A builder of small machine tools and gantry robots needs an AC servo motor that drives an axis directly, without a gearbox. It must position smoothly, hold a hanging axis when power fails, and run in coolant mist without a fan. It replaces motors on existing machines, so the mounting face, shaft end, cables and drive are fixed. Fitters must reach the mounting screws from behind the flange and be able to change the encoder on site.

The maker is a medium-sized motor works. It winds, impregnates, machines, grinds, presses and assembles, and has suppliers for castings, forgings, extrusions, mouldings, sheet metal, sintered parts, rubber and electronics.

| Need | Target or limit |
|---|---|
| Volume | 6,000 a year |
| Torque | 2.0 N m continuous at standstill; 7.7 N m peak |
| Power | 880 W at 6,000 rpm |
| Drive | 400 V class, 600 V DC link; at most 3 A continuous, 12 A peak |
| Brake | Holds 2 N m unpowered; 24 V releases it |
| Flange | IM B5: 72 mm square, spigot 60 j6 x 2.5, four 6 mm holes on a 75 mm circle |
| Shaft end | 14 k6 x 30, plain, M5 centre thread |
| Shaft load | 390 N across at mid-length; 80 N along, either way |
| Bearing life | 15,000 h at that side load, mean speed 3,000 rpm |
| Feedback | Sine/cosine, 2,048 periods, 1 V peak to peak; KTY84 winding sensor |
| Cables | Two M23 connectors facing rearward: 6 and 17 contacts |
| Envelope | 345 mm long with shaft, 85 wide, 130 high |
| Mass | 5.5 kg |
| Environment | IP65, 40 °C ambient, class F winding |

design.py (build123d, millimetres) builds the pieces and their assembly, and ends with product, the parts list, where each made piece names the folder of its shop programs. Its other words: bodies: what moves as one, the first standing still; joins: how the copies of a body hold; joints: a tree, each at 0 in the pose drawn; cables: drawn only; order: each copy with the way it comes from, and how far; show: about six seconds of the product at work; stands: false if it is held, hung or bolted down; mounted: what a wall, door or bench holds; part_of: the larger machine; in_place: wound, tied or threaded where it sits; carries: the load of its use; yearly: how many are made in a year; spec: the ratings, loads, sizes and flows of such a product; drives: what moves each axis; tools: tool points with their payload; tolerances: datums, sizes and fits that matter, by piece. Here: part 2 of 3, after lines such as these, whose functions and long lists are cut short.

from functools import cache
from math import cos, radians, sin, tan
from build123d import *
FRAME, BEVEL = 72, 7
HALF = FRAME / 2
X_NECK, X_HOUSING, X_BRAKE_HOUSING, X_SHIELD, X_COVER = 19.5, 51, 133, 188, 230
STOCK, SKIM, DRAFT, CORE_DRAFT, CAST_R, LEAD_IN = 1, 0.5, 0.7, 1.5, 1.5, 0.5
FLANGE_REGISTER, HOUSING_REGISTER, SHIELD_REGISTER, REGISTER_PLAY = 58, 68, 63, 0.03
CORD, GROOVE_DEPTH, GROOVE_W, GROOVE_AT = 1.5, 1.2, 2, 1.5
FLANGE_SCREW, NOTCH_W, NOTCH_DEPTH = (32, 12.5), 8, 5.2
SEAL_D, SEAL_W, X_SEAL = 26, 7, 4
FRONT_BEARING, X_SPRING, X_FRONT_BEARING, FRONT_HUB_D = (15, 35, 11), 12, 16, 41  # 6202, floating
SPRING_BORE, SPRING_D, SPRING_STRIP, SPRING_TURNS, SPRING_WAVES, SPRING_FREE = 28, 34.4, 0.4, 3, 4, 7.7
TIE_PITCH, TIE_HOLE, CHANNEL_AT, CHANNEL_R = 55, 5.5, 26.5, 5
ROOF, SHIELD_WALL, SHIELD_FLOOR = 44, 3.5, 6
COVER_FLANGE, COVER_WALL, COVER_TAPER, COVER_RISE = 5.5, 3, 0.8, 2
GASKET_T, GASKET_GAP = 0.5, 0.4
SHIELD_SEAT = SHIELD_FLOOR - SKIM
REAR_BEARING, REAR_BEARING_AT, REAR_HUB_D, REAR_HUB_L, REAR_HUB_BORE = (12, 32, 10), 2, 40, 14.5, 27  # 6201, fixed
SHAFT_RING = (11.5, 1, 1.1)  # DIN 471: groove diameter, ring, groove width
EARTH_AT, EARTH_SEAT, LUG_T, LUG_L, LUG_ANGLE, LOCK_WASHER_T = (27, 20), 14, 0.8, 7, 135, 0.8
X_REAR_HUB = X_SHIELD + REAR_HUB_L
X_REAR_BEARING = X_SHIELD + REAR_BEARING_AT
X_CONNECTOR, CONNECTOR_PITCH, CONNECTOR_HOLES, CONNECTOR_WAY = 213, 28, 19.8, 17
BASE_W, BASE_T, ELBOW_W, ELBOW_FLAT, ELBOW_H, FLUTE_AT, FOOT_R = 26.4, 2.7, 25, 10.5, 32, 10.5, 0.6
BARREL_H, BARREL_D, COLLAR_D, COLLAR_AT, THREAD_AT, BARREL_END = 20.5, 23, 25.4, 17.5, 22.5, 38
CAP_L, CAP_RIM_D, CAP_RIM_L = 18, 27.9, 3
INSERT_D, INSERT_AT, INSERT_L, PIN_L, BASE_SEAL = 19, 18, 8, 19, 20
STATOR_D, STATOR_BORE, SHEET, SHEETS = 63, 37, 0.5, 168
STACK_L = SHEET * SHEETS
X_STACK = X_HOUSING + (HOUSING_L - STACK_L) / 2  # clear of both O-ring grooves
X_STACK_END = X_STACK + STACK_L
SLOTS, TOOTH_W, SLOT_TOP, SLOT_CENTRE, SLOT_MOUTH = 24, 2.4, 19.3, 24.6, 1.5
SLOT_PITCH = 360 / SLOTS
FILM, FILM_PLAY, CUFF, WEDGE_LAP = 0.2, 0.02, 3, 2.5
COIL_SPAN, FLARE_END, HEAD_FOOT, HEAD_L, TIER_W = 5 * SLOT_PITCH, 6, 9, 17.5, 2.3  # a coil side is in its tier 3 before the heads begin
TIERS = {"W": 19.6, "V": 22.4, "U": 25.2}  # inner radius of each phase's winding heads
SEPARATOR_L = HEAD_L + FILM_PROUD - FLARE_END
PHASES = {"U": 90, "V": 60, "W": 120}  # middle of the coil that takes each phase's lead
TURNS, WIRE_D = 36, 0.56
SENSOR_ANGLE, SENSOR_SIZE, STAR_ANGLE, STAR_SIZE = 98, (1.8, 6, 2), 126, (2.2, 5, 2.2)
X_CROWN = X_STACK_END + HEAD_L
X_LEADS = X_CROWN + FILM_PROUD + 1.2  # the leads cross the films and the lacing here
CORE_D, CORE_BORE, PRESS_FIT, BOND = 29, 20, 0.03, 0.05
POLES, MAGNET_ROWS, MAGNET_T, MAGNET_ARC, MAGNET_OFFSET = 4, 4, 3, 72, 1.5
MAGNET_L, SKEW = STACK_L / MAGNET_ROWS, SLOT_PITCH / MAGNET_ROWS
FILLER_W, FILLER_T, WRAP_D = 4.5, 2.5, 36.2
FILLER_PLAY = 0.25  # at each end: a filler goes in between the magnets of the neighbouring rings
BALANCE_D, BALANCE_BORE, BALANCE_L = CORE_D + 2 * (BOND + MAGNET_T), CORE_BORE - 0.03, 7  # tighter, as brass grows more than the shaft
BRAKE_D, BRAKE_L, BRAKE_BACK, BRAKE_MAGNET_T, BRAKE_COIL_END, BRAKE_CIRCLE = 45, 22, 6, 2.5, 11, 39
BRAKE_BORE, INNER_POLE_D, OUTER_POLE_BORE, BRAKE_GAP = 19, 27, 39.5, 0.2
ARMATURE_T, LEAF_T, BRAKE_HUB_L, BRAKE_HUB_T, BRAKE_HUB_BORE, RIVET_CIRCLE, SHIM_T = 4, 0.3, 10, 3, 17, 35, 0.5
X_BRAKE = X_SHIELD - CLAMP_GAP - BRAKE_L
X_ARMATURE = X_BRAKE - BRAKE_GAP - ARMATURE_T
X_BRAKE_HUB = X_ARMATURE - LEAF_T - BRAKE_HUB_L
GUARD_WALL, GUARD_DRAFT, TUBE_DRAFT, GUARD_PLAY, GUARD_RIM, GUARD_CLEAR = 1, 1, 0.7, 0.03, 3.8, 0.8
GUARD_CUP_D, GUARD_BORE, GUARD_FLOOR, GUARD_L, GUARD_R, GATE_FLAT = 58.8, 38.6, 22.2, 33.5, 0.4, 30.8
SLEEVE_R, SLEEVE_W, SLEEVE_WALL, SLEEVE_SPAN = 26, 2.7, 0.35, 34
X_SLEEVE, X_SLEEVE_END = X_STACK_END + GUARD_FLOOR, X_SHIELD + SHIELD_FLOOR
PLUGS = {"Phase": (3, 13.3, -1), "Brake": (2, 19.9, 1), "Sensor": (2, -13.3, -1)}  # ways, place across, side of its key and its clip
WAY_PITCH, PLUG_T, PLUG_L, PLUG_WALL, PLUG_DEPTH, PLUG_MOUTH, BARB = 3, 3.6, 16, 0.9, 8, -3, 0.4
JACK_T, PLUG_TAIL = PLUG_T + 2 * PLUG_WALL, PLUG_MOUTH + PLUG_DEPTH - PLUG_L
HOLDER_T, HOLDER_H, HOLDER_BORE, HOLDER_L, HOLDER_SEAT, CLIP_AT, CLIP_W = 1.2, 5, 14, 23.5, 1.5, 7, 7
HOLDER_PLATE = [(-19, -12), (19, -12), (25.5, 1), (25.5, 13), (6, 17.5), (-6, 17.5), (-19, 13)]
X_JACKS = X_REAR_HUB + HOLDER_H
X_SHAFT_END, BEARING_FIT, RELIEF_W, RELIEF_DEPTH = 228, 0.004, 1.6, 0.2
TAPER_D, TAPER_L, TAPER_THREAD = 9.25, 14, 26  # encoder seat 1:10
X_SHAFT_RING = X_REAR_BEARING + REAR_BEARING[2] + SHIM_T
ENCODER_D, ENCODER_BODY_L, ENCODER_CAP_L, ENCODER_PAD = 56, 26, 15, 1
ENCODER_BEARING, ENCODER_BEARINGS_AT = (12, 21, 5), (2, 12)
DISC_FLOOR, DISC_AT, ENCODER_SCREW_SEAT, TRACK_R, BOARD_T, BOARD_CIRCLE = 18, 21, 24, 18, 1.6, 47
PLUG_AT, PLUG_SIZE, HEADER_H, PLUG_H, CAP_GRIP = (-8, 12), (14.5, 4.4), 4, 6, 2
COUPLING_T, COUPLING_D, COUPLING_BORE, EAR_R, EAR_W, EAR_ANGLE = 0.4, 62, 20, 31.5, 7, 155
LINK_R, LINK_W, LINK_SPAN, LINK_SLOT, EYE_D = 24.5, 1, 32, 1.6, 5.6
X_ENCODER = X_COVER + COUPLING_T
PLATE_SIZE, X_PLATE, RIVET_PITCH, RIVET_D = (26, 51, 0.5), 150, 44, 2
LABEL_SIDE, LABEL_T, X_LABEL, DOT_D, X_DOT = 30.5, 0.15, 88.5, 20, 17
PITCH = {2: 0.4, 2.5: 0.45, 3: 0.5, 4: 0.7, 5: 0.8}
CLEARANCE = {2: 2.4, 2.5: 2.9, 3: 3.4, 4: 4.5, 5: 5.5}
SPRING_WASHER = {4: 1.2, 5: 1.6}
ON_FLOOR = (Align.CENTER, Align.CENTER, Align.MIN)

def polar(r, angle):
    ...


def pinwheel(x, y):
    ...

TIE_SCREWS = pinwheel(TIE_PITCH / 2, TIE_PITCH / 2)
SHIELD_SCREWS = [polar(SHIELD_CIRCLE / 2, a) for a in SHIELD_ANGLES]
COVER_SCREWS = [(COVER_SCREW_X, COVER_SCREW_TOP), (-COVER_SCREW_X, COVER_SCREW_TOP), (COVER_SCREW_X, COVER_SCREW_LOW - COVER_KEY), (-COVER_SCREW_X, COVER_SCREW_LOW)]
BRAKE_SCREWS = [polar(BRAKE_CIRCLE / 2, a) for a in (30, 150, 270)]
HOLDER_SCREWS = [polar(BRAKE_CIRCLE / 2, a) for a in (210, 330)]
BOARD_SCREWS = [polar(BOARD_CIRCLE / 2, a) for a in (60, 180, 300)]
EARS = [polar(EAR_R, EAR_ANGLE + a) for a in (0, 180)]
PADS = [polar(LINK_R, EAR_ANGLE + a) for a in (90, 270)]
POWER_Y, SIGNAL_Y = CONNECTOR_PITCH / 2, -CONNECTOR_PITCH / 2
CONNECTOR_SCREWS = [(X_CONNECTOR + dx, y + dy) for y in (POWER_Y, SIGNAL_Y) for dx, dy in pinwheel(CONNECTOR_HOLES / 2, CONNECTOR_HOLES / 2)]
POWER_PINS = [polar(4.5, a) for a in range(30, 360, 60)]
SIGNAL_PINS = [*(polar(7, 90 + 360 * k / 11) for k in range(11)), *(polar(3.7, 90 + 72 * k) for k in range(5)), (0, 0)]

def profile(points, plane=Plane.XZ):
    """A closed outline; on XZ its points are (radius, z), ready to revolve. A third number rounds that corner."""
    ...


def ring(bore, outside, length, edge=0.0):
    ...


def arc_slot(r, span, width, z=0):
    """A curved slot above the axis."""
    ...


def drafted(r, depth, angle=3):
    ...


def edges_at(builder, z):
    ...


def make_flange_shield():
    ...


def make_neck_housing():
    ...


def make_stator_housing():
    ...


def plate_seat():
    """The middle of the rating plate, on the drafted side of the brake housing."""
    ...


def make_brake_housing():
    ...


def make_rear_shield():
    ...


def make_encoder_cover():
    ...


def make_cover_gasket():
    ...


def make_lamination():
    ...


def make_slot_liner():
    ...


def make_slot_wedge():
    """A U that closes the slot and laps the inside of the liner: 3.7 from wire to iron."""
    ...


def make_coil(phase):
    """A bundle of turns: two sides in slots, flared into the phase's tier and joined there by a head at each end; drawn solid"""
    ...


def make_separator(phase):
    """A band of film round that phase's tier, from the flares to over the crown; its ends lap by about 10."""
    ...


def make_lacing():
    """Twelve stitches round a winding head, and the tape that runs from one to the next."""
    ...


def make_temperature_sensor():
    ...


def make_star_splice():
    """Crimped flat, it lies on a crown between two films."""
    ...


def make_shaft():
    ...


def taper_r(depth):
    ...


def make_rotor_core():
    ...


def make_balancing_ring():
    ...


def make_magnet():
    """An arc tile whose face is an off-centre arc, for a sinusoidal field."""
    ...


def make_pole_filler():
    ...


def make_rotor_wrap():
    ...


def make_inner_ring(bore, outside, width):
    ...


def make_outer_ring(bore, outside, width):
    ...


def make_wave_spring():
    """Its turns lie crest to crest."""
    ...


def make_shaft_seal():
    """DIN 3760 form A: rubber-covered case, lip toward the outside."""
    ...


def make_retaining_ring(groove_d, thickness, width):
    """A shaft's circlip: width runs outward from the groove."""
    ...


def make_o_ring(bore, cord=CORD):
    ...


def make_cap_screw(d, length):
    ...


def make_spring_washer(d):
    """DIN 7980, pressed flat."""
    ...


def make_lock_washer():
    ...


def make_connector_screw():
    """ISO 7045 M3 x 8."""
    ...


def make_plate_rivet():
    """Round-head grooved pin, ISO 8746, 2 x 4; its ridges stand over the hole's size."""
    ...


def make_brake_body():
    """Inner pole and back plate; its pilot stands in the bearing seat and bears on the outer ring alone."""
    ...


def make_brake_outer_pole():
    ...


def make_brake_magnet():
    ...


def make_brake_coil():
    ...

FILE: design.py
def riveted_disc(disc, riveted):
    """Three holes for its own rivets, and three that clear the other disc's."""
    with BuildPart() as part:
        add(disc)
        with PolarLocations(RIVET_CIRCLE / 2, 3, riveted):
            Hole(1.5)
        with PolarLocations(RIVET_CIRCLE / 2, 3, riveted + 60):
            Hole(2.8)
    return part.part


def make_brake_armature():
    return riveted_disc(ring(BRAKE_BORE, BRAKE_D, ARMATURE_T), 0)


def make_brake_hub():
    with BuildPart() as hub:
        add(ring(BRAKE_HUB_BORE, 25, BRAKE_HUB_L, 0.3))
        with Locations((0, 0, BRAKE_HUB_L - BRAKE_HUB_T)):
            add(riveted_disc(ring(20, BRAKE_D - 2, BRAKE_HUB_T), 60))
    return hub.part


def make_brake_leaf():
    with BuildPart() as leaf:
        add(ring(RIVET_CIRCLE - 7, RIVET_CIRCLE + 7, LEAF_T))
        with PolarLocations(RIVET_CIRCLE / 2, 6):
            Hole(1.5)
    return leaf.part


def make_brake_rivet():
    with BuildPart() as rivet:
        revolve(profile([(0, -1), (2.5, -1), (2.5, 0), (1.5, 0), (1.5, LEAF_T + BRAKE_HUB_T), (0, LEAF_T + BRAKE_HUB_T)]), Axis.Z)
    return rivet.part


def make_brake_shim():
    return ring(BRAKE_HUB_BORE + 0.1, 24, SHIM_T)


def make_bearing_shim():
    return ring(REAR_BEARING[0] + 0.1, 18, SHIM_T)


# The leads' way from the winding to the connectors

def guard_outline():
    """Its inside and its outside from the stack on: a rim in the stator seat, a cup over the winding head, and a tube round the armature."""
    rim, cup, tube = STATOR_D / 2 - GUARD_PLAY, GUARD_CUP_D / 2, BRAKE_D / 2 + GUARD_CLEAR
    step, back = drafted(rim, GUARD_RIM, GUARD_DRAFT), GUARD_FLOOR + GUARD_WALL
    floor, flare = drafted(cup, GUARD_FLOOR - GUARD_RIM, GUARD_DRAFT), (GUARD_L - back) * tan(radians(TUBE_DRAFT))
    inside = [(rim - GUARD_WALL, 0), (step - GUARD_WALL, GUARD_RIM - GUARD_WALL, GUARD_R), (cup, GUARD_RIM - GUARD_WALL), (floor, GUARD_FLOOR, GUARD_R),
              (GUARD_BORE / 2, GUARD_FLOOR), (GUARD_BORE / 2, back)]
    outside = [(rim, 0), (step, GUARD_RIM), (cup + GUARD_WALL, GUARD_RIM, GUARD_R), (floor + GUARD_WALL, back, GUARD_WALL), (tube + GUARD_WALL + 2 * flare, back),
               (tube + GUARD_WALL + flare, GUARD_L), (tube + flare, GUARD_L), (tube, back, GUARD_R)]
    return inside, outside


def make_lead_guard():
    """It stays on the stator, and shuts the leads off from rotor, brake hub and armature."""
    inside, outside = guard_outline()
    flat = Plane.XZ.offset(-GATE_FLAT).rotated((GUARD_DRAFT, 0, 0))
    with BuildPart() as guard:
        # The rim runs straight behind the flat, so that its wall stays even
        Cylinder((STATOR_D - GUARD_WALL) / 2, GUARD_RIM - GUARD_WALL / 2, align=ON_FLOOR)
        split(bisect_by=flat.offset(GUARD_WALL), keep=Keep.BOTTOM)
        revolve(profile([*inside, *reversed(outside)]), Axis.Z)
        extrude(arc_slot(SLEEVE_R, SLEEVE_SPAN, SLEEVE_W + 0.1, GUARD_FLOOR), GUARD_WALL, mode=Mode.SUBTRACT)
        split(bisect_by=flat, keep=Keep.TOP)  # a flat sinks the gate 0.7 under the seat, for a vestige of up to 0.5
    return guard.part


def make_lead_sleeve():
    """Flattened round the stator's five leads."""
    with BuildPart() as sleeve:
        with BuildSketch():
            add(arc_slot(SLEEVE_R, SLEEVE_SPAN, SLEEVE_W))
            add(arc_slot(SLEEVE_R, SLEEVE_SPAN, SLEEVE_W - 2 * SLEEVE_WALL), mode=Mode.SUBTRACT)
        extrude(amount=X_SLEEVE_END - X_SLEEVE)
    return sleeve.part


def jack_height(ways):
    return ways * WAY_PITCH + 0.6 + 2 * PLUG_WALL


def way_height(way):
    return PLUG_WALL + 0.3 + (way + 0.5) * WAY_PITCH


def plug_section(name, y, play=0.0):
    """Across the leads; one cut corner keys it, so that no plug fits another's socket."""
    ways, _, side = PLUGS[name]
    half, low, high = side * (PLUG_T / 2 + play), PLUG_WALL - play, jack_height(ways) - PLUG_WALL + play
    return profile([(-half, low), (half - side * 1.2, low), (half, low + 1.2), (half, high), (-half, high)], Plane.XZ.offset(-y))


def lead_holes(name, y, way):
    """The contacts lie behind these."""
    return Locations(*[Location((0, y, way_height(k)), (-90 * way, 0, 0)) for k in range(PLUGS[name][0])])


def make_socket(name):
    """It stands on edge, its mouth toward -y; two collars straddle its clip."""
    high = jack_height(PLUGS[name][0])
    with BuildPart() as socket:
        with Locations((0, PLUG_MOUTH + PLUG_L / 2, 0)):
            Box(JACK_T, PLUG_L, high, align=ON_FLOOR)
        with Locations(*[(0, CLIP_AT + side * (CLIP_W / 2 + 0.5), 0) for side in (1, -1)]):
            Box(JACK_T + 1, 0.8, high, align=ON_FLOOR)
        extrude(plug_section(name, PLUG_MOUTH, 0.05), PLUG_DEPTH, dir=(0, 1, 0), mode=Mode.SUBTRACT)
        extrude(profile([(PLUG_MOUTH + 1, high), (PLUG_MOUTH + 4, high), (PLUG_MOUTH + 4, high + 0.5), (PLUG_MOUTH + 3, high + 0.5)], Plane.YZ), 1.2, both=True)
        with lead_holes(name, PLUG_MOUTH + PLUG_L, 1):
            Cylinder(1, 6, mode=Mode.SUBTRACT)
    return socket.part


def make_plug(name):
    """Its latch faces the open rear of the shield."""
    high, tail, hook = jack_height(PLUGS[name][0]), PLUG_TAIL, PLUG_MOUTH + 4.05
    with BuildPart() as plug:
        extrude(plug_section(name, tail), PLUG_L, dir=(0, 1, 0))
        latch = [(tail, high - PLUG_WALL), (tail + 2, high - PLUG_WALL), (tail + 2, high + 0.55), (hook, high + 0.55), (hook, high + 0.05), (hook + 0.6, high + 0.05),
                 (hook + 1.6, high + 0.7), (hook + 1.6, high + 1.35), (tail, high + 1.35)]
        extrude(profile(latch, Plane.YZ), 1.2, both=True)
        with lead_holes(name, tail, -1):
            Cylinder(1, 6, mode=Mode.SUBTRACT)
    return plug.part


def clip_window(name):
    """The room under a clip's barb, down through the holder's plate."""
    ways, x, side = PLUGS[name]
    with BuildPart() as window:
        with BuildSketch(Plane.XY.offset(HOLDER_H - HOLDER_T)):
            with Locations((x + side * (JACK_T / 2 - 1.1), CLIP_AT)):
                Rectangle(2.5, CLIP_W + 1.2)
        extrude(amount=HOLDER_T + jack_height(ways) + 0.05, taper=0.5)
    return window.part


def make_plug_holder():
    """A plate over the bearing hub: a tube keeps the leads off the shaft, and each socket clips between a wall and a barbed arm."""
    under, r = HOLDER_H - HOLDER_T, HOLDER_BORE / 2
    with BuildPart() as holder:
        with BuildSketch(Plane.XY.offset(under)) as plate:
            Polygon(*HOLDER_PLATE, align=None)
            fillet(plate.vertices(), 2)
            with Locations(*HOLDER_SCREWS):
                Circle(4.4)
        extrude(amount=HOLDER_T)
        with BuildSketch(Plane.XY.offset(under)):
            with Locations(*HOLDER_SCREWS):
                Circle(4.4)
            with Locations((0, 15.5)):
                SlotOverall(8, HOLDER_T)
        extrude(amount=under, dir=(0, 0, -1), taper=1)
        revolve(profile([(0, 0.5), (r + HOLDER_T + 0.15, 0.5), (r + HOLDER_T + 0.25, under), (r + HOLDER_T, HOLDER_L), (0, HOLDER_L)]), Axis.Z)
        revolve(profile([(0, 0.5), (r + 0.25, 0.5), (r, HOLDER_L), (0, HOLDER_L)]), Axis.Z, mode=Mode.SUBTRACT)
        with Locations(*[(x, y, HOLDER_SEAT) for x, y in HOLDER_SCREWS]):
            Cone(3.1, 3.2, HOLDER_H - HOLDER_SEAT, align=ON_FLOOR, mode=Mode.SUBTRACT)
            Hole(CLEARANCE[3] / 2)
        with BuildSketch(Plane.XY.offset(HOLDER_H)):
            with Locations(*{(round(x - side * (JACK_T + HOLDER_T) / 2, 1), CLIP_AT) for _, x, side in PLUGS.values()}):
                Rectangle(HOLDER_T - 0.05, CLIP_W)
        extrude(amount=jack_height(2), taper=0.5)
        for name, (ways, x, side) in PLUGS.items():
            inner, top = x + side * (JACK_T / 2 - BARB - 0.1), HOLDER_H + jack_height(ways) + 2
            with BuildSketch(Plane.XY.offset(HOLDER_H)):
                with Locations((inner + side * 0.85, CLIP_AT)):
                    Rectangle(1.7, CLIP_W)
            extrude(amount=top - HOLDER_H, taper=0.5)
            extrude(profile([(inner, top - 1.7), (inner + side * 0.8, top), (inner, top)], Plane.XZ.offset(-CLIP_AT)), CLIP_W / 2, both=True, mode=Mode.SUBTRACT)
            add(clip_window(name), mode=Mode.SUBTRACT)
    return holder.part


# Encoder, bought: lamp, glass disc and scanning board on a shaft of its own

def make_encoder_body():
    seat, r, rim = ENCODER_BEARING[1] / 2, ENCODER_D / 2, ENCODER_BODY_L - CAP_GRIP
    first, second = ENCODER_BEARINGS_AT[0] + ENCODER_BEARING[2], ENCODER_BEARINGS_AT[1]
    with BuildPart() as body:
        revolve(profile([(seat, ENCODER_PAD), (r - 0.5, ENCODER_PAD), (r, ENCODER_PAD + 0.5), (r, rim), (r - 1, rim), (r - 1, ENCODER_BODY_L), (21.5, ENCODER_BODY_L),
                         (21.5, DISC_FLOOR), (seat, DISC_FLOOR), (seat, second), (seat - 1, second), (seat - 1, first), (seat, first)]), Axis.Z)
        with Locations(*PADS):
            Cylinder(EYE_D / 2, ENCODER_PAD, align=ON_FLOOR)
            Cylinder(2.5 / 2, 7, align=ON_FLOOR, mode=Mode.SUBTRACT)
        with Locations(*[(x, y, ENCODER_BODY_L) for x, y in BOARD_SCREWS]):
            Hole(2 / 2, 6)
        with Locations((0, -TRACK_R, DISC_FLOOR)):
            Hole(2.5, 5)
    return body.part


def make_encoder_shaft():
    mouth, r = X_SHAFT_END - X_ENCODER, ENCODER_BEARING[0] / 2
    shoulder, tip = ENCODER_BEARINGS_AT[1] + ENCODER_BEARING[2], TAPER_L - 2
    with BuildPart() as shaft:
        revolve(profile([(2.7, mouth - tip), (taper_r(tip), mouth - tip), (taper_r(-2), mouth + 2), (r, mouth + 2), (r, shoulder), (r + 1, shoulder), (r + 1, DISC_AT - 2),
                         (11, DISC_AT - 2), (11, DISC_AT), (r, DISC_AT), (r, ENCODER_SCREW_SEAT), (2.7, ENCODER_SCREW_SEAT)]), Axis.Z)
    return shaft.part


def make_encoder_bearing():
    return ring(ENCODER_BEARING[0] + 0.04, *ENCODER_BEARING[1:], 0.3)


def make_encoder_disc():
    return ring(ENCODER_BEARING[0], 41, 1)


def make_encoder_emitter():
    with BuildPart() as lamp:
        Cylinder(2.5, 7, align=ON_FLOOR)
        fillet(edges_at(lamp, 7), 1.8)
    return lamp.part


def make_encoder_board():
    """It carries the scanning array underneath, and amplifier, line driver and regulator on top."""
    with BuildPart() as board:
        add(ring(14, ENCODER_D - 3, BOARD_T))
        with Locations(*BOARD_SCREWS):
            Hole(CLEARANCE[2] / 2)
    return board.part


def make_encoder_chip():
    with BuildPart() as chip:
        Box(7, 7, 1.4, align=ON_FLOOR)
        chamfer(edges_at(chip, 1.4), 0.3)
    return chip.part


def make_encoder_header():
    """Shrouded, 14 ways, with a key slot."""
    with BuildPart() as header:
        Box(PLUG_SIZE[0] + 2, PLUG_SIZE[1] + 2, HEADER_H, align=ON_FLOOR)
        with Locations((0, 0, 1)):
            Box(*PLUG_SIZE, HEADER_H, align=ON_FLOOR, mode=Mode.SUBTRACT)
        with Locations((0, -PLUG_SIZE[1] / 2 - 0.5, 1)):
            Box(3.2, 2, HEADER_H, align=ON_FLOOR, mode=Mode.SUBTRACT)
    return header.part


def make_encoder_plug():
    """It passes the opening under the signal connector."""
    with BuildPart() as plug:
        Box(PLUG_SIZE[0] + 0.06, PLUG_SIZE[1] + 0.06, HEADER_H + PLUG_H - 1, align=ON_FLOOR)
        with Locations((0, -PLUG_SIZE[1] / 2 - 0.4, 0)):
            Box(3, 0.8, HEADER_H + PLUG_H - 1, align=ON_FLOOR)
    return plug.part


def make_encoder_cap():
    """It is pushed on over the mated plug; the harness leaves by a notch in its rim."""
    r, grip = ENCODER_D / 2, ENCODER_D / 2 - 1.03
    with BuildPart() as cap:
        revolve(profile([(grip + 0.3, -CAP_GRIP), (r, -CAP_GRIP), (r, ENCODER_CAP_L - 1), (r - 1, ENCODER_CAP_L), (5.5, ENCODER_CAP_L), (5.5, ENCODER_CAP_L - 1),
                         (grip, ENCODER_CAP_L - 1), (grip, 0.3 - CAP_GRIP)]), Axis.Z)
        with Locations((PLUG_AT[0] - 2, r - 2, -CAP_GRIP)):
            Box(9, 12, ENCODER_CAP_L + CAP_GRIP - 1, align=ON_FLOOR, mode=Mode.SUBTRACT)
    return cap.part


def make_encoder_coupling():
    """Four slender links lie as chords on a stiff frame: one pair carries the ears on the shield, the other the eyes on the encoder.
    They bend across, 130 N/mm, and along the axis, 4 N/mm; turning stretches them, 3500 N m/rad."""
    eyes = GridLocations(0, 2 * LINK_R, 1, 2)
    with BuildPart() as coupling:
        with BuildSketch() as blank:
            Circle(COUPLING_D / 2)
            Rectangle(2 * LINK_R + LINK_W, 2 * LINK_R + LINK_W, mode=Mode.INTERSECT)
            SlotCenterToCenter(2 * EAR_R, EAR_W)
            with PolarLocations(LINK_R - (LINK_W + LINK_SLOT) / 2, 4):
                SlotOverall(LINK_SPAN, LINK_SLOT, rotation=90, mode=Mode.SUBTRACT)
            with eyes:
                Circle(EYE_D / 2 + LINK_SLOT, mode=Mode.SUBTRACT)
                Circle(EYE_D / 2)
                Rectangle(LINK_SPAN, LINK_W)
            fillet(blank.vertices().filter_by(lambda v: min(abs(v.X), abs(v.Y)) < EYE_D and max(abs(v.X), abs(v.Y)) < EAR_R - 1), 0.6)
            Circle(COUPLING_BORE / 2, mode=Mode.SUBTRACT)
            with Locations((EAR_R, 0), (-EAR_R, 0), (0, LINK_R), (0, -LINK_R)):
                Circle(CLEARANCE[2.5] / 2, mode=Mode.SUBTRACT)
        extrude(amount=COUPLING_T)
    return coupling.part


# Connectors, bought: built upright on their base, the barrel along x

def barrel_plane(x):
    return Plane((x, 0, BARREL_H), (0, 1, 0), (1, 0, 0))


def make_connector(grooves=0):
    side, flat = ELBOW_W / 2, ELBOW_FLAT / 2
    with BuildPart() as flute:
        with BuildSketch(Plane.XY.offset(BASE_T)):
            with BuildLine():
                ThreePointArc((side, flat), polar(FLUTE_AT, 45), (flat, side))
                Polyline((flat, side), (flat + 1, side + 1), (side + 1, side + 1), (side + 1, flat), (side, flat))
            make_face()
        extrude(amount=ELBOW_H)
    with BuildPart() as shell:
        Box(ELBOW_W, ELBOW_W, ELBOW_H, align=ON_FLOOR)
        chamfer(edges_at(shell, ELBOW_H), 0.4)
        with BuildSketch(barrel_plane(side - 1)):
            Circle(BARREL_D / 2 - 0.1)
        extrude(amount=COLLAR_AT - side + 1)
        # Fluted corners clear the screw heads and the driver
        for half in (flute.part, flute.part.mirror(Plane.XZ)):
            with PolarLocations(0, 2):
                add(half, mode=Mode.SUBTRACT)
        with BuildSketch():
            RectangleRounded(BASE_W, BASE_W, 3)
        extrude(amount=BASE_T)
        fillet(edges_at(shell, BASE_T).filter_by(lambda e: max(abs(e.center().X), abs(e.center().Y)) < side + 0.1 and e.length > 6), FOOT_R)
        with Locations(barrel_plane(COLLAR_AT)):
            add(ring(INSERT_D - 3, COLLAR_D, THREAD_AT - COLLAR_AT, 0.3))
        for k in range(grooves):
            with Locations(barrel_plane(COLLAR_AT + 1 + 1.8 * k)):
                add(ring(COLLAR_D - 2, COLLAR_D + 1, 1), mode=Mode.SUBTRACT)
        with Locations(barrel_plane(THREAD_AT - 1)):
            add(ring(INSERT_D, BARREL_D, BARREL_END - THREAD_AT + 1, LEAD_IN))  # M23 x 1
        # Lead way, insert seat and seal groove
        Cylinder(CONNECTOR_WAY / 2 + 0.5, ELBOW_H - 2, align=ON_FLOOR, mode=Mode.SUBTRACT)
        with BuildSketch(barrel_plane(0)):
            SlotOverall(CONNECTOR_WAY, 9.4, rotation=90)
        extrude(amount=INSERT_AT, mode=Mode.SUBTRACT)
        with Locations(barrel_plane(side + 2)):
            Cylinder(CONNECTOR_WAY / 2 + 0.2, BARREL_END, align=ON_FLOOR, mode=Mode.SUBTRACT)
        with Locations(barrel_plane(INSERT_AT)):
            Cylinder(INSERT_D / 2, BARREL_END, align=ON_FLOOR, mode=Mode.SUBTRACT)
        add(ring(BASE_SEAL, BASE_SEAL + 2 * GROOVE_W, GROOVE_DEPTH), mode=Mode.SUBTRACT)
        with GridLocations(CONNECTOR_HOLES, CONNECTOR_HOLES, 2, 2):
            Hole(1.6, BASE_T)
    return shell.part


def make_insert(pins, pin_d):
    with BuildPart() as insert:
        Cylinder(INSERT_D / 2, INSERT_L, align=ON_FLOOR)
        with Locations(*pins):
            Hole(pin_d / 2)
        with Locations((0, 1 - INSERT_D / 2, INSERT_L)):
            Box(2, 1.5, 9, align=ON_FLOOR)  # polarising key
    return insert.part


def make_contact(d):
    with BuildPart() as pin:
        Cylinder(d / 2, PIN_L, align=ON_FLOOR)
        fillet(edges_at(pin, PIN_L), 0.4 * d)
    return pin.part


def make_dust_cap():
    r, grip, rim = COLLAR_D / 2, BARREL_D / 2 - 0.04, CAP_RIM_D / 2
    with BuildPart() as cap:
        revolve(profile([(grip + LEAD_IN, 0), (r - 0.2, 0), (r, 0.2), (r, CAP_L - CAP_RIM_L), (rim, CAP_L - CAP_RIM_L), (rim, CAP_L), (0, CAP_L),
                         (0, CAP_L - 1.5), (grip, CAP_L - 1.5), (grip, LEAD_IN)]), Axis.Z)
        fillet(cap.edges().filter_by(GeomType.CIRCLE).sort_by(SortBy.RADIUS)[-2:], 0.5)
    return cap.part


def make_earth_lug():
    """Ring tongue with its crimp barrel bent upright."""
    with BuildPart() as lug:
        with BuildSketch():
            Circle(4)
            Rectangle(LUG_L + 1, 3.6, align=(Align.MIN, Align.CENTER))
            Circle(4.3 / 2, mode=Mode.SUBTRACT)
        extrude(amount=LUG_T)
        with Locations((LUG_L, 0, LUG_T)):
            add(ring(1.9, 3.4, 3.5))
    return lug.part



def make_rating_plate():
    with BuildPart() as plate:
        with BuildSketch():
            RectangleRounded(*PLATE_SIZE[:2], 0.5)
            with GridLocations(0, RIVET_PITCH, 1, 2):
                Circle(CLEARANCE[RIVET_D] / 2, mode=Mode.SUBTRACT)
        extrude(amount=PLATE_SIZE[2])
    return plate.part


def make_heat_label():
    with BuildPart() as label:
        with BuildSketch() as triangle:
            RegularPolygon(LABEL_SIDE / 2 / cos(radians(30)), 3, rotation=90)
            fillet(triangle.vertices(), 1.5)
        extrude(amount=LABEL_T)
    return label.part


def make_round_label():
    with BuildPart() as label:
        Cylinder(DOT_D / 2, LABEL_T, align=ON_FLOOR)
    return label.part


# Places

AXIS = Location(Plane((0, 0, HALF), (0, 1, 0), (1, 0, 0)))
FLIP = Rot(180, 0, 0)


def at(station, across=(0, 0), turn=0):
    """On the motor axis at a station, or beside it."""
    return AXIS * Pos(*across, station) * Rot(0, 0, turn)


def on_roof(x, y, z=0):
    return Location((x, y, HALF + ROOF + z))


def in_barrel(y, depth, across=(0, 0)):
    return at(X_CONNECTOR + depth, (y + across[0], ROOF + BARREL_H + across[1]))


def in_holder(name):
    return at(X_JACKS, (PLUGS[name][1], 0))


REAR, FRONT, UP = [1, 0, 0], [-1, 0, 0], [0, 0, 1]


def way_point(station, across, direction):
    return ["stator", [station, across[0], HALF + across[1]], direction]


def up_to_pin(y, pin, lane):
    """Up through a connector's opening and round its elbow to the tail of a contact."""
    high = ROOF + BARREL_H + pin[1]
    return [way_point(X_CONNECTOR + lane[0], (y + lane[1], ROOF - 3), UP), way_point(X_CONNECTOR + lane[0], (y + lane[1], high - 9), UP),
            way_point(X_CONNECTOR + 10, (y + 0.85 * pin[0], high), REAR), way_point(X_CONNECTOR + INSERT_AT - 2, (y + pin[0], high), REAR)]


def round_axis(station, r, angle, axial=0.0, way=1):
    """A point at which a lead runs round the axis, and rearward by that share."""
    return way_point(station, polar(r, angle), list(Vector(axial, *polar(1, angle + 90 * way)).normalized()))


def through_sleeve(angle):
    """Through the guard, past the brake, and through the rear shield's window."""
    return [way_point(station, polar(SLEEVE_R, angle), REAR) for station in (X_LEADS + 6, X_SLEEVE_END)]


def on_crown(angle, above=0):
    """Straight off the outer tier, in line with the sleeve."""
    return [way_point(X_CROWN + above, polar(TIERS["U"] + TIER_W / 2, angle), REAR), *through_sleeve(angle)]


def jumper(phase, middle):
    return [round_axis(X_CROWN, TIERS[phase] + TIER_W / 2, middle + 12 * side, side, -1) for side in (1, -1)]


def from_crown(phase, start, over, end, way):
    """Up from between the films, outward over their edges, and in a quarter turn into the sleeve."""
    r = TIERS[phase] + TIER_W / 2
    return [way_point(X_CROWN, polar(r, start), REAR), round_axis(X_LEADS - 1.1, r, start + 0.3 * (over - start), 1, way), round_axis(X_LEADS, r, over, 0, way),
            round_axis(X_LEADS, SLEEVE_R, end - 12.5 * way, 0, way), round_axis(X_LEADS + 1.7, SLEEVE_R, end - 3.7 * way, 1, way), *through_sleeve(end)]


def sensor_loop(way, angle):
    """From the sensor to its plug, inside the other leads' loops."""
    level, (_, x, _) = X_JACKS + way_height(way), PLUGS["Sensor"]
    return [*on_crown(angle, SENSOR_SIZE[2]), round_axis(X_REAR_HUB, 22, angle + 7, 1.7), *slack_loop(X_JACKS + 0.6 + way, 23, 140, 175),
            way_point(level, (x - 4.5, PLUG_TAIL - 5), [0, 1, 0]), *into_plug("Sensor", way)]


def to_star(phase, start, side):
    """From the phase's last coil, over the films if it lies in another tier, into the splice."""
    r, level = TIERS[phase] + TIER_W / 2, X_LEADS - 0.4
    over = [round_axis(level, r, start - 12, 0, -1), round_axis(level, TIERS["V"] + TIER_W / 2 + side / 2, STAR_ANGLE + 22, 0, -1)] if side else []
    return [round_axis(X_CROWN, r, start, 1 if side else 0.3, -1), *over,
            round_axis(X_CROWN + 0.7 + 0.7 * abs(side), TIERS["V"] + TIER_W / 2 + 0.45 * side, STAR_ANGLE + 5, 0, -1)]


def from_brake_coil(angle):
    """Out of the outer pole, then under the sleeve and through the window."""
    return [way_point(X_BRAKE + 5.5, polar(OUTER_POLE_BORE / 2, angle), UP),
            *[way_point(station, polar(BRAKE_D / 2 + 1, angle), REAR) for station in (X_BRAKE + 9.7, X_JACKS - 7)]]


def slack_loop(station, r, *angles):
    """Round the bearing hub: the length that lets the shield stand 50 off with the plugs still through its window."""
    return [round_axis(station, r, angle) for angle in angles]


def at_way(name, way, y):
    return way_point(X_JACKS + way_height(way), (PLUGS[name][1], y), UP)


def into_plug(name, way, *turns):
    return [*[round_axis(X_JACKS + way_height(way) - 1, r, angle, 0.15) for r, angle in turns], at_way(name, way, PLUG_TAIL), at_way(name, way, PLUG_TAIL + 3)]


def from_socket(name, way):
    return [at_way(name, way, PLUG_MOUTH + PLUG_L - 3), at_way(name, way, PLUG_MOUTH + PLUG_L + 2)]


def lead(d, colour, *runs):
    return {"d": d, "finish": f"{colour} plastic", "through": [point for run in runs for point in run]}


def copies(name, count):
    return [f"{name}-{k + 1}" for k in range(count)]


def put(names, way, travel):
    return {"put": names if isinstance(names, list) else [names], "from": way, "travel": travel}

def female_threads(d, places, start, end):
    return [{"male": False, "d": d, "pitch": PITCH[d], "from": [x, y, start], "to": [x, y, end]} for x, y in places]


SLOT_ANGLES = [SLOT_PITCH * (k + 0.5) for k in range(SLOTS)]
MAGNET_PLACES = [(X_STACK + row * MAGNET_L, pole * 360 / POLES + row * SKEW) for row in range(MAGNET_ROWS) for pole in range(POLES)]
SEPARATOR_STATIONS = (X_STACK - FLARE_END - SEPARATOR_L, X_STACK_END + FLARE_END)
GROOVE_MIDDLE = GROOVE_AT + GROOVE_W / 2
X_BOARD = X_ENCODER + ENCODER_BODY_L

if __name__ == "__main__":
    lamination, liner, wedge, lacing = make_lamination(), make_slot_liner(), make_slot_wedge(), make_lacing()
    coil = {phase: make_coil(phase) for phase in PHASES}
    inner_separator, outer_separator, head_band = make_separator("W"), make_separator("V"), make_separator("U")
    magnet, filler, balancing_ring, brake_rivet = make_magnet(), make_pole_filler(), make_balancing_ring(), make_brake_rivet()
    housing_o_ring, connector_o_ring = make_o_ring(HOUSING_REGISTER - 2 * CORD), make_o_ring(BASE_SEAL)
    tie_screw, flange_screw, shield_screw, cover_screw = make_cap_screw(5, 120), make_cap_screw(4, 25), make_cap_screw(4, 20), make_cap_screw(4, 16)
    brake_screw, coupling_screw, board_screw, connector_screw = make_cap_screw(3, 20), make_cap_screw(2.5, 6), make_cap_screw(2, 6), make_connector_screw()
    holder_screw, encoder_bearing, chip = make_cap_screw(3, 8), make_encoder_bearing(), make_encoder_chip()
    power_pin, signal_pin, dust_cap, plate_rivet, heat_label = make_contact(2), make_contact(1), make_dust_cap(), make_plate_rivet(), make_heat_label()
    tie_washer, cover_washer, shield_washer = make_spring_washer(5), make_spring_washer(4), make_spring_washer(4)
    plate_place = at(X_BRAKE_HOUSING) * plate_seat()

    assembly = Compound(children=[
        at(0) * make_flange_shield(),  # Flange shield-1
        at(X_NECK) * make_neck_housing(),  # Neck housing-1
        at(X_HOUSING) * make_stator_housing(),  # Stator housing-1
        at(X_BRAKE_HOUSING) * make_brake_housing(),  # Brake housing-1
        at(X_SHIELD) * make_rear_shield(),  # Rear shield-1
        at(X_COVER - (GASKET_T - GASKET_GAP) / 2) * make_cover_gasket(),  # Cover gasket-1
        at(X_COVER + GASKET_GAP) * make_encoder_cover(),  # Encoder cover-1
        at(X_NECK + GROOVE_MIDDLE) * make_o_ring(FLANGE_REGISTER - 2 * CORD),  # Shield O-ring-1
        at(X_SHIELD - GROOVE_MIDDLE) * make_o_ring(SHIELD_REGISTER - 2 * CORD),  # Rear O-ring-1
        *[at(x) * housing_o_ring for x in (X_HOUSING - GROOVE_MIDDLE, X_BRAKE_HOUSING + GROOVE_MIDDLE)],  # Housing O-ring
        *[at(X_BRAKE_HOUSING + CHANNEL_AT, p) * tie_washer for p in TIE_SCREWS],  # Tie washer
        *[at(X_BRAKE_HOUSING + CHANNEL_AT + SPRING_WASHER[5], p) * tie_screw for p in TIE_SCREWS],  # Tie screw
        *[at(NOTCH_DEPTH, p) * FLIP * flange_screw for p in pinwheel(*FLANGE_SCREW)],  # Flange screw
        *[at(X_SHIELD + SHIELD_SEAT, p) * shield_washer for p in SHIELD_SCREWS],  # Shield washer
        *[at(X_SHIELD + SHIELD_SEAT + SPRING_WASHER[4], p) * shield_screw for p in SHIELD_SCREWS],  # Shield screw
        *[at(X_COVER + GASKET_GAP + COVER_FLANGE, p) * cover_washer for p in COVER_SCREWS],  # Cover washer
        *[at(X_COVER + GASKET_GAP + COVER_FLANGE + SPRING_WASHER[4], p) * cover_screw for p in COVER_SCREWS],  # Cover screw

        *[at(X_STACK + k * SHEET) * lamination for k in range(SHEETS)],  # Lamination
        *[at(X_STACK - CUFF, turn=a) * liner for a in SLOT_ANGLES],  # Slot liner
        *[at(X_STACK - CUFF, turn=a) * wedge for a in SLOT_ANGLES],  # Slot wedge
        *[at(X_STACK + STACK_L / 2, turn=PHASES["U"] + 90 * k) * coil["U"] for k in range(POLES)],  # Coil U
        *[at(X_STACK + STACK_L / 2, turn=PHASES["V"] + 90 * k) * coil["V"] for k in range(POLES)],  # Coil V
        *[at(X_STACK + STACK_L / 2, turn=PHASES["W"] + 90 * k) * coil["W"] for k in range(POLES)],  # Coil W
        *[at(x) * inner_separator for x in SEPARATOR_STATIONS],  # Inner separator
        *[at(x) * outer_separator for x in SEPARATOR_STATIONS],  # Outer separator
        *[at(x) * head_band for x in SEPARATOR_STATIONS],  # Insulating band
        at(X_STACK) * FLIP * lacing,  # Lacing-1
        at(X_STACK_END) * lacing,  # Lacing-2
        at(X_CROWN, polar(TIERS["U"] + TIER_W / 2 - 0.1, SENSOR_ANGLE), SENSOR_ANGLE) * make_temperature_sensor(),  # Temperature sensor-1
        at(X_CROWN, polar(TIERS["V"] + TIER_W / 2 - 0.1, STAR_ANGLE), STAR_ANGLE) * make_star_splice(),  # Star splice-1

        at(0) * make_shaft(),  # Shaft-1
        at(X_STACK) * make_rotor_core(),  # Rotor core-1
        *[at(x) * balancing_ring for x in (X_STACK - BALANCE_L, X_STACK_END)],  # Balancing ring
        *[at(x, turn=a) * magnet for x, a in MAGNET_PLACES],  # Magnet
        *[at(x + FILLER_PLAY, polar(CORE_D / 2 + BOND + FILLER_T / 2, a + 45), a + 45) * filler for x, a in MAGNET_PLACES],  # Pole filler
        at(X_STACK - BALANCE_L / 2) * make_rotor_wrap(),  # Rotor wrap-1
        at(X_SEAL) * make_shaft_seal(),  # Shaft seal-1
        at(X_SPRING - 0.15) * make_wave_spring(),  # Wave spring-1
        at(X_FRONT_BEARING) * make_inner_ring(*FRONT_BEARING),  # Front bearing inner-1
        at(X_FRONT_BEARING) * make_outer_ring(*FRONT_BEARING),  # Front bearing outer-1
        at(X_REAR_BEARING) * make_inner_ring(*REAR_BEARING),  # Rear bearing inner-1
        at(X_REAR_BEARING) * make_outer_ring(*REAR_BEARING),  # Rear bearing outer-1
        at(X_SHAFT_RING - SHIM_T) * make_bearing_shim(),  # Bearing shim-1
        at(X_SHAFT_RING) * make_retaining_ring(*SHAFT_RING[:2], 1.8),  # Shaft circlip-1

        at(X_BRAKE) * make_brake_body(),  # Brake body-1
        at(X_BRAKE) * make_brake_outer_pole(),  # Brake outer pole-1
        at(X_BRAKE + BRAKE_L - BRAKE_BACK - BRAKE_MAGNET_T) * make_brake_magnet(),  # Brake magnet-1
        at(X_BRAKE + 1) * make_brake_coil(),  # Brake coil-1
        at(X_ARMATURE) * make_brake_armature(),  # Brake armature-1
        at(X_ARMATURE - LEAF_T) * make_brake_leaf(),  # Brake leaf-1
        at(X_BRAKE_HUB) * make_brake_hub(),  # Brake hub-1
        *[at(X_ARMATURE - LEAF_T, polar(RIVET_CIRCLE / 2, a)) * brake_rivet for a in (0, 120, 240)],  # Brake rivet
        *[at(X_ARMATURE, polar(RIVET_CIRCLE / 2, a)) * FLIP * brake_rivet for a in (60, 180, 300)],  # Brake rivet
        at(X_BRAKE_HUB - SHIM_T) * make_brake_shim(),  # Brake shim-1
        *[at(X_REAR_HUB, p) * brake_screw for p in BRAKE_SCREWS],  # Brake screw
        at(X_STACK_END) * make_lead_guard(),  # Lead guard-1
        at(X_SLEEVE) * make_lead_sleeve(),  # Lead sleeve-1
        at(X_REAR_HUB) * make_plug_holder(),  # Plug holder-1
        *[at(X_REAR_HUB + HOLDER_SEAT, p) * holder_screw for p in HOLDER_SCREWS],  # Holder screw
        in_holder("Phase") * make_socket("Phase"),  # Phase socket-1
        in_holder("Brake") * make_socket("Brake"),  # Brake socket-1
        in_holder("Sensor") * make_socket("Sensor"),  # Sensor socket-1
        in_holder("Phase") * make_plug("Phase"),  # Phase plug-1
        in_holder("Brake") * make_plug("Brake"),  # Brake plug-1
        in_holder("Sensor") * make_plug("Sensor"),  # Sensor plug-1

        at(X_ENCODER) * make_encoder_body(),  # Encoder body-1
        at(X_ENCODER) * make_encoder_shaft(),  # Encoder shaft-1
        *[at(X_ENCODER + z) * encoder_bearing for z in ENCODER_BEARINGS_AT],  # Encoder bearing
        at(X_ENCODER + DISC_AT) * make_encoder_disc(),  # Encoder disc-1
        at(X_ENCODER + DISC_FLOOR - 5, (0, -TRACK_R)) * make_encoder_emitter(),  # Encoder emitter-1
        at(X_BOARD) * make_encoder_board(),  # Encoder board-1
        at(X_BOARD, (0, 1 - TRACK_R)) * FLIP * chip,  # Encoder chip-1
        *[at(X_BOARD + BOARD_T, polar(16, a), a) * chip for a in (10, 215, 265)],  # Encoder chip
        at(X_BOARD + BOARD_T, PLUG_AT) * make_encoder_header(),  # Encoder header-1
        at(X_BOARD + BOARD_T + 1, PLUG_AT) * make_encoder_plug(),  # Encoder plug-1
        *[at(X_BOARD + BOARD_T, p) * board_screw for p in BOARD_SCREWS],  # Board screw
        at(X_BOARD) * make_encoder_cap(),  # Encoder cap-1
        at(X_ENCODER + ENCODER_SCREW_SEAT) * make_cap_screw(5, 50),  # Encoder screw-1
        at(X_COVER, turn=EAR_ANGLE) * make_encoder_coupling(),  # Encoder coupling-1
        *[at(X_COVER, p) * FLIP * coupling_screw for p in PADS],  # Coupling screw
        *[at(X_ENCODER, p) * coupling_screw for p in EARS],  # Coupling screw

        on_roof(X_CONNECTOR, POWER_Y) * make_connector(grooves=2),  # Power connector-1
        on_roof(X_CONNECTOR, SIGNAL_Y) * make_connector(),  # Signal connector-1
        in_barrel(POWER_Y, INSERT_AT) * make_insert(POWER_PINS, 2),  # Power insert-1
        in_barrel(SIGNAL_Y, INSERT_AT) * make_insert(SIGNAL_PINS, 1),  # Signal insert-1
        *[in_barrel(POWER_Y, INSERT_AT - 2, p) * power_pin for p in POWER_PINS],  # Power contact
        *[in_barrel(SIGNAL_Y, INSERT_AT - 2, p) * signal_pin for p in SIGNAL_PINS],  # Signal contact
        *[on_roof(X_CONNECTOR, y, GROOVE_DEPTH / 2) * connector_o_ring for y in (POWER_Y, SIGNAL_Y)],  # Connector O-ring
        *[on_roof(x, y, BASE_T) * connector_screw for x, y in CONNECTOR_SCREWS],  # Connector screw
        *[in_barrel(y, THREAD_AT) * dust_cap for y in (POWER_Y, SIGNAL_Y)],  # Dust cap
        at(X_SHIELD + EARTH_SEAT, EARTH_AT, LUG_ANGLE) * make_earth_lug(),  # Earth lug-1
        at(X_SHIELD + EARTH_SEAT + LUG_T, EARTH_AT) * make_lock_washer(),  # Lock washer-1
        at(X_SHIELD + EARTH_SEAT + LUG_T + LOCK_WASHER_T, EARTH_AT) * make_cap_screw(4, 8),  # Earth screw-1

        plate_place * make_rating_plate(),  # Rating plate-1
        *[Location((X_PLATE, plate_place.position.Y - PLATE_SIZE[2], HALF + side * RIVET_PITCH / 2), (90, 0, 0)) * plate_rivet for side in (1, -1)],  # Plate rivet
        Location((X_LABEL, -HALF, HALF - 3), (90, 0, 0)) * heat_label,  # Heat label-1
        Location((X_LABEL + 2, -1, FRAME)) * heat_label,  # Heat label-2
        Location((X_DOT, 0, FRAME - 0.13), (0, 0.6, 0)) * make_round_label(),  # Round label-1
    ])

PAINT = "#3d424c paint"
BRAKE = "permanent-magnet holding brake 24 V 8.2 W 2 N m, magnet body"
ARMATURE = "holding brake armature with leaf spring and hub, bore 17"
ENCODER = "optical sin/cos encoder ERN 1387, 2048 periods, 1 Vpp, 5 V, taper shaft"
POWER = "M23 angled power receptacle, 6 contacts, 630 V 28 A"
SIGNAL = "M23 angled signal receptacle, 17 contacts, 50 V 3 A"
WIRE = f"enamelled copper wire {WIRE_D} mm, class F, {TURNS} turns, impregnated"
RATINGS = {"Phase": "600 V 12 A", "Brake": "600 V 5 A, code A", "Sensor": "600 V 5 A, code B"}
LOCKED = "with locking precoat"  # DIN 267-27
GREASED = "-2Z/C3, shielded, greased for life with polyurea grease for 160 C"


def made(name, material, finish, **more):
    return {name: {"folder": name.lower().replace(" ", "_"), "material": material, "finish": finish, **more}}


def bought(name, what, finish, material=None, **more):
    return {name: {"bought": what, "finish": finish, **({"material": material} if material else {}), **more}}


def limits(*fits):
    """Each fit is a diameter, a place along the piece's axis, its limits and, on a register, its position and finish."""
    return {"features": [{"at": [0, 0, z], "d": d, "size": list(band), **dict(*form)} for d, z, band, *form in fits]}


SHEET_COPIES, MAGNETS, FILLERS = copies("Lamination", SHEETS), copies("Magnet", len(MAGNET_PLACES)), copies("Pole filler", len(MAGNET_PLACES))
COIL_IN_SLOT = {SLOT_ANGLES.index((turn + 90 * k + side * COIL_SPAN / 2) % 360) + 1: f"Coil {phase}-{k + 1}"
                for phase, turn in PHASES.items() for k in range(POLES) for side in (1, -1)}
BRAKE_FIXED = ["Brake body-1", "Brake outer pole-1", "Brake magnet-1", "Brake coil-1"]
BRAKE_TURNING = ["Brake hub-1", "Brake leaf-1", "Brake armature-1", *copies("Brake rivet", 6)]
ENCODER_TURNING = ["Encoder shaft-1", "Encoder disc-1"]
ENCODER_FIXED = ["Encoder body-1", *copies("Encoder bearing", 2), "Encoder emitter-1", "Encoder board-1", *copies("Encoder chip", 4),
                 "Encoder header-1", *copies("Board screw", 3)]

product = {
    "name": "AC servo motor 1FT6034 with holding brake and encoder",
    "yearly": 6000,
    "pieces": {
        **made("Flange shield", "aluminium A356", PAINT),
        **made("Neck housing", "aluminium A356", PAINT),
        **made("Stator housing", "aluminium 6061-T6", PAINT),
        **made("Brake housing", "aluminium A356", PAINT),
        **made("Rear shield", "aluminium A356", PAINT),
        **made("Encoder cover", "aluminium A380", PAINT),
        **made("Cover gasket", "rubber FKM", "black rubber"),
        **made("Lamination", "electrical steel M400-50A", "steel"),  # EN 10106; the strip comes insulated on both faces with weldable core plate C-5
        **made("Slot liner", "PPSU", "#efe8d2 plastic"),
        **made("Slot wedge", "PPSU", "#efe8d2 plastic"),
        **made("Inner separator", "PPSU", "#efe8d2 plastic"),
        **made("Outer separator", "PPSU", "#efe8d2 plastic"),
        **made("Insulating band", "PPSU", "#efe8d2 plastic"),
        **made("Shaft", "alloy steel 42CrMo4", "steel"),
        **made("Rotor core", "steel C45", "steel"),
        **made("Balancing ring", "brass C360", "brass"),
        **made("Pole filler", "PPS-GF40", "#7a4a26 plastic"),
        **made("Lead guard", "PPS-GF40", "#3a2e24 plastic"),
        **made("Plug holder", "PBT-GF30 V0", "black plastic"),
        **made("Encoder coupling", "stainless spring steel 301", "stainless steel"),
        **made("Rating plate", "aluminium 1050-H14", "#17171a paint"),
        **made("Heat label", "PET", "#f2b512 plastic"),
        **made("Round label", "PET", "#d23c42 plastic"),
        **{f"Coil {phase}": {"bought": WIRE, "finish": "copper", "material": "copper", "grams": 25} for phase in PHASES},
        **bought("Lacing", "polyester lacing tape 1.4 mm", "white fabric", "fabric"),
        **bought("Temperature sensor", "temperature sensor KTY84-130, sleeved", "black plastic", grams=0.1),
        **bought("Star splice", "insulated closed-end crimp splice, 1 mm2", "white plastic", "copper"),
        **bought("Magnet", "sintered NdFeB arc magnet N38UH, 3 x 21, 72 degrees", "nickel", grams=9.3),
        **bought("Rotor wrap", "glass-fibre banding tape in epoxy resin", "#c9ab7c plastic", grams=9),
        **bought("Shaft seal", "radial shaft seal DIN 3760 A 15x26x7 FKM", "black rubber", "rubber FKM"),
        **bought("Wave spring", f"crest-to-crest wave spring {SPRING_BORE} x {SPRING_D}, {SPRING_TURNS} turns of {SPRING_STRIP}, free height {SPRING_FREE}, 38 N/mm",
                 "blackened steel", "spring steel", flexible=True),
        **bought("Front bearing inner", f"BEARING 6202{GREASED}", "steel", "steel"),
        **bought("Front bearing outer", f"BEARING 6202{GREASED}", "steel", "steel"),
        **bought("Rear bearing inner", f"BEARING 6201{GREASED}", "steel", "steel"),
        **bought("Rear bearing outer", f"BEARING 6201{GREASED}", "steel", "steel"),
        **bought("Bearing shim", "shim ring DIN 988 12x18x0.5", "steel", "steel"),  # picked from 0.5 to 0.7 so that the circlip leaves no play
        **bought("Shaft circlip", "circlip DIN 471 12x1", "blackened steel", "spring steel", flexible=True),
        **bought("Shield O-ring", "ORING 55x1.5", "black rubber", "rubber FKM"),
        **bought("Rear O-ring", "ORING 60x1.5", "black rubber", "rubber FKM"),
        **bought("Housing O-ring", "ORING 65x1.5", "black rubber", "rubber FKM"),
        **bought("Connector O-ring", "ORING 20x1.5", "black rubber", "rubber FKM"),
        **bought("Brake body", BRAKE, "zinc steel", "steel", threads=female_threads(3, BRAKE_SCREWS, BRAKE_L, BRAKE_L - BRAKE_BACK)),
        **bought("Brake outer pole", BRAKE, "zinc steel", "steel"),
        **bought("Brake magnet", BRAKE, "nickel", grams=17),
        **bought("Brake coil", BRAKE, "copper", "copper", grams=42),
        **bought("Brake armature", ARMATURE, "steel", "steel"),
        **bought("Brake leaf", ARMATURE, "blackened steel", "spring steel"),
        **bought("Brake hub", ARMATURE, "steel", "steel"),
        **bought("Brake rivet", ARMATURE, "zinc steel", "steel"),
        **bought("Brake shim", "shim ring DIN 988 17x24x0.5", "steel", "steel"),  # picked from 0.2 to 0.8 for each motor to set the brake gap
        **bought("Lead sleeve", "silicone-coated glass-fibre sleeving, class H, flattened", "#b4502e fabric", "fabric"),
        **{f"{name} {half}": {"bought": f"keyed crimp {half} housing with contacts, {PLUGS[name][0]} ways, {WAY_PITCH} mm pitch, 130 C, {rating}", "finish": colour, "material": "PA6-GF30 V0"}
           for name, rating in RATINGS.items() for half, colour in (("plug", "white plastic"), ("socket", "#d8d2c0 plastic"))},
        **bought("Encoder body", ENCODER, "aluminium", grams=158,
                 threads=female_threads(2.5, PADS, 0, 7) + female_threads(2, BOARD_SCREWS, ENCODER_BODY_L, ENCODER_BODY_L - 6)),
        **bought("Encoder shaft", ENCODER, "stainless steel", grams=27),
        **bought("Encoder bearing", ENCODER, "steel", grams=6),
        **bought("Encoder disc", ENCODER, "clear", "glass", grams=3),
        **bought("Encoder emitter", ENCODER, "clear", grams=1),
        **bought("Encoder board", ENCODER, "#1c6b3a plastic", grams=9),
        **bought("Encoder chip", ENCODER, "black plastic", grams=0.3),
        **bought("Encoder header", ENCODER, "#e9e2cc plastic", grams=1),
        **bought("Encoder plug", "keyed crimp plug, 2 x 7 ways, 2 mm pitch", "black plastic", grams=1),
        **bought("Board screw", ENCODER, "zinc steel", grams=0.3),
        **bought("Encoder cap", "push-on shield cap for ERN 1387", "zinc steel", grams=36),
        **bought("Power connector", POWER, PAINT, "zinc"),
        **bought("Power insert", POWER, "#d9701e plastic", "PA6-GF30 V0"),
        **bought("Power contact", POWER, "gold", "brass"),
        **bought("Signal connector", SIGNAL, PAINT, "zinc"),
        **bought("Signal insert", SIGNAL, "#2f7d4a plastic", "PA6-GF30 V0"),
        **bought("Signal contact", SIGNAL, "gold", "brass"),
        **bought("Dust cap", "push-on dust cap for M23 receptacle", "#555863 plastic", "LDPE"),
        **bought("Earth lug", "ring terminal DIN 46234 M4, 0.5 to 1 mm2, angled", "tin", "copper"),
        **bought("Lock washer", "serrated lock washer DIN 6798 A4.3", "zinc steel", "steel"),
        **bought("Shield washer", "spring washer DIN 7980 4", "zinc steel", "spring steel"),
        **bought("Plate rivet", "round-head grooved pin ISO 8746 2x4", "stainless steel", "stainless steel"),
        **bought("Tie washer", "spring washer DIN 7980 5", "#59606b paint", "spring steel"),
        **bought("Cover washer", "spring washer DIN 7980 4", PAINT, "spring steel"),
        **bought("Tie screw", "ISO4762 M5x120", "#59606b paint"),
        **bought("Flange screw", f"ISO4762 M4x25 {LOCKED}", "#59606b paint"),
        **bought("Shield screw", f"ISO4762 M4x20 {LOCKED}", "zinc steel"),
        **bought("Cover screw", "ISO4762 M4x16", PAINT),
        **bought("Brake screw", f"ISO4762 M3x20 {LOCKED}", "zinc steel"),
        **bought("Holder screw", f"ISO4762 M3x8 {LOCKED}", "zinc steel"),
        **bought("Encoder screw", f"ISO4762 M5x50 {LOCKED}", "blackened steel"),
        **bought("Coupling screw", f"ISO4762 M2.5x6 {LOCKED}", "zinc steel"),
        **bought("Earth screw", "ISO4762 M4x8", "zinc steel"),
        **bought("Connector screw", f"ISO7045 M3x8 {LOCKED}", PAINT),
    },
    "bodies": {
        "stator": ["Stator housing-1"],
        "rotor": ["Shaft-1", "Rotor core-1", *copies("Balancing ring", 2), *MAGNETS, *FILLERS, "Rotor wrap-1", "Front bearing inner-1", "Rear bearing inner-1",
                  "Bearing shim-1", "Shaft circlip-1", "Brake shim-1", *BRAKE_TURNING, *ENCODER_TURNING, "Encoder screw-1"],
    },
    "joins": [
        *[[a, b, "weld"] for a, b in zip(SHEET_COPIES, SHEET_COPIES[1:])],
        *[[sheet, "Stator housing-1", "press"] for sheet in SHEET_COPIES],  # the housing is shrunk on at 200 C
        # Impregnating resin bonds the winding and its insulation
        *[[f"{name}-{slot}", coil_copy, "glue"] for slot, coil_copy in COIL_IN_SLOT.items() for name in ("Slot liner", "Slot wedge")],
        *[[name, "Lamination-1", "glue"] for name in copies("Slot liner", SLOTS)],
        *[[name, f"Coil {phase}-1", "glue"] for film, phase in (("Inner separator", "W"), ("Outer separator", "V"), ("Insulating band", "U")) for name in copies(film, 2)],
        ["Temperature sensor-1", "Coil U-1", "glue"],
        ["Star splice-1", "Coil V-2", "glue"],
        *[[name, "Coil W-1", "tie"] for name in copies("Lacing", 2)],
        ["Rotor core-1", "Shaft-1", "press"],  # shrunk on at 300 C
        *[[name, "Shaft-1", "press"] for name in (*copies("Balancing ring", 2), "Brake hub-1", "Front bearing inner-1", "Rear bearing inner-1")],
        *[[name, "Rotor core-1", "glue"] for name in MAGNETS],
        *[[a, b, "glue"] for a, b in zip(FILLERS, MAGNETS)],
        *[["Rotor wrap-1", name, "glue"] for name in copies("Balancing ring", 2)],
        ["Shaft seal-1", "Flange shield-1", "press"],
        ["Lead guard-1", "Stator housing-1", "glue"],
        ["Lead sleeve-1", "Lead guard-1", "glue"],
        *[[f"{name} socket-1", "Plug holder-1", "snap"] for name in PLUGS],
        *[[f"{name} plug-1", f"{name} socket-1", "snap"] for name in PLUGS],
        ["Encoder plug-1", "Encoder header-1", "press"],
        ["Encoder cap-1", "Encoder body-1", "press"],
        ["Dust cap-1", "Power connector-1", "press"],
        ["Dust cap-2", "Signal connector-1", "press"],
        *[[name, "Brake housing-1", "press"] for name in copies("Plate rivet", 2)],
        *[[name, "Stator housing-1", "glue"] for name in copies("Heat label", 2)],
        ["Round label-1", "Flange shield-1", "glue"],
    ],
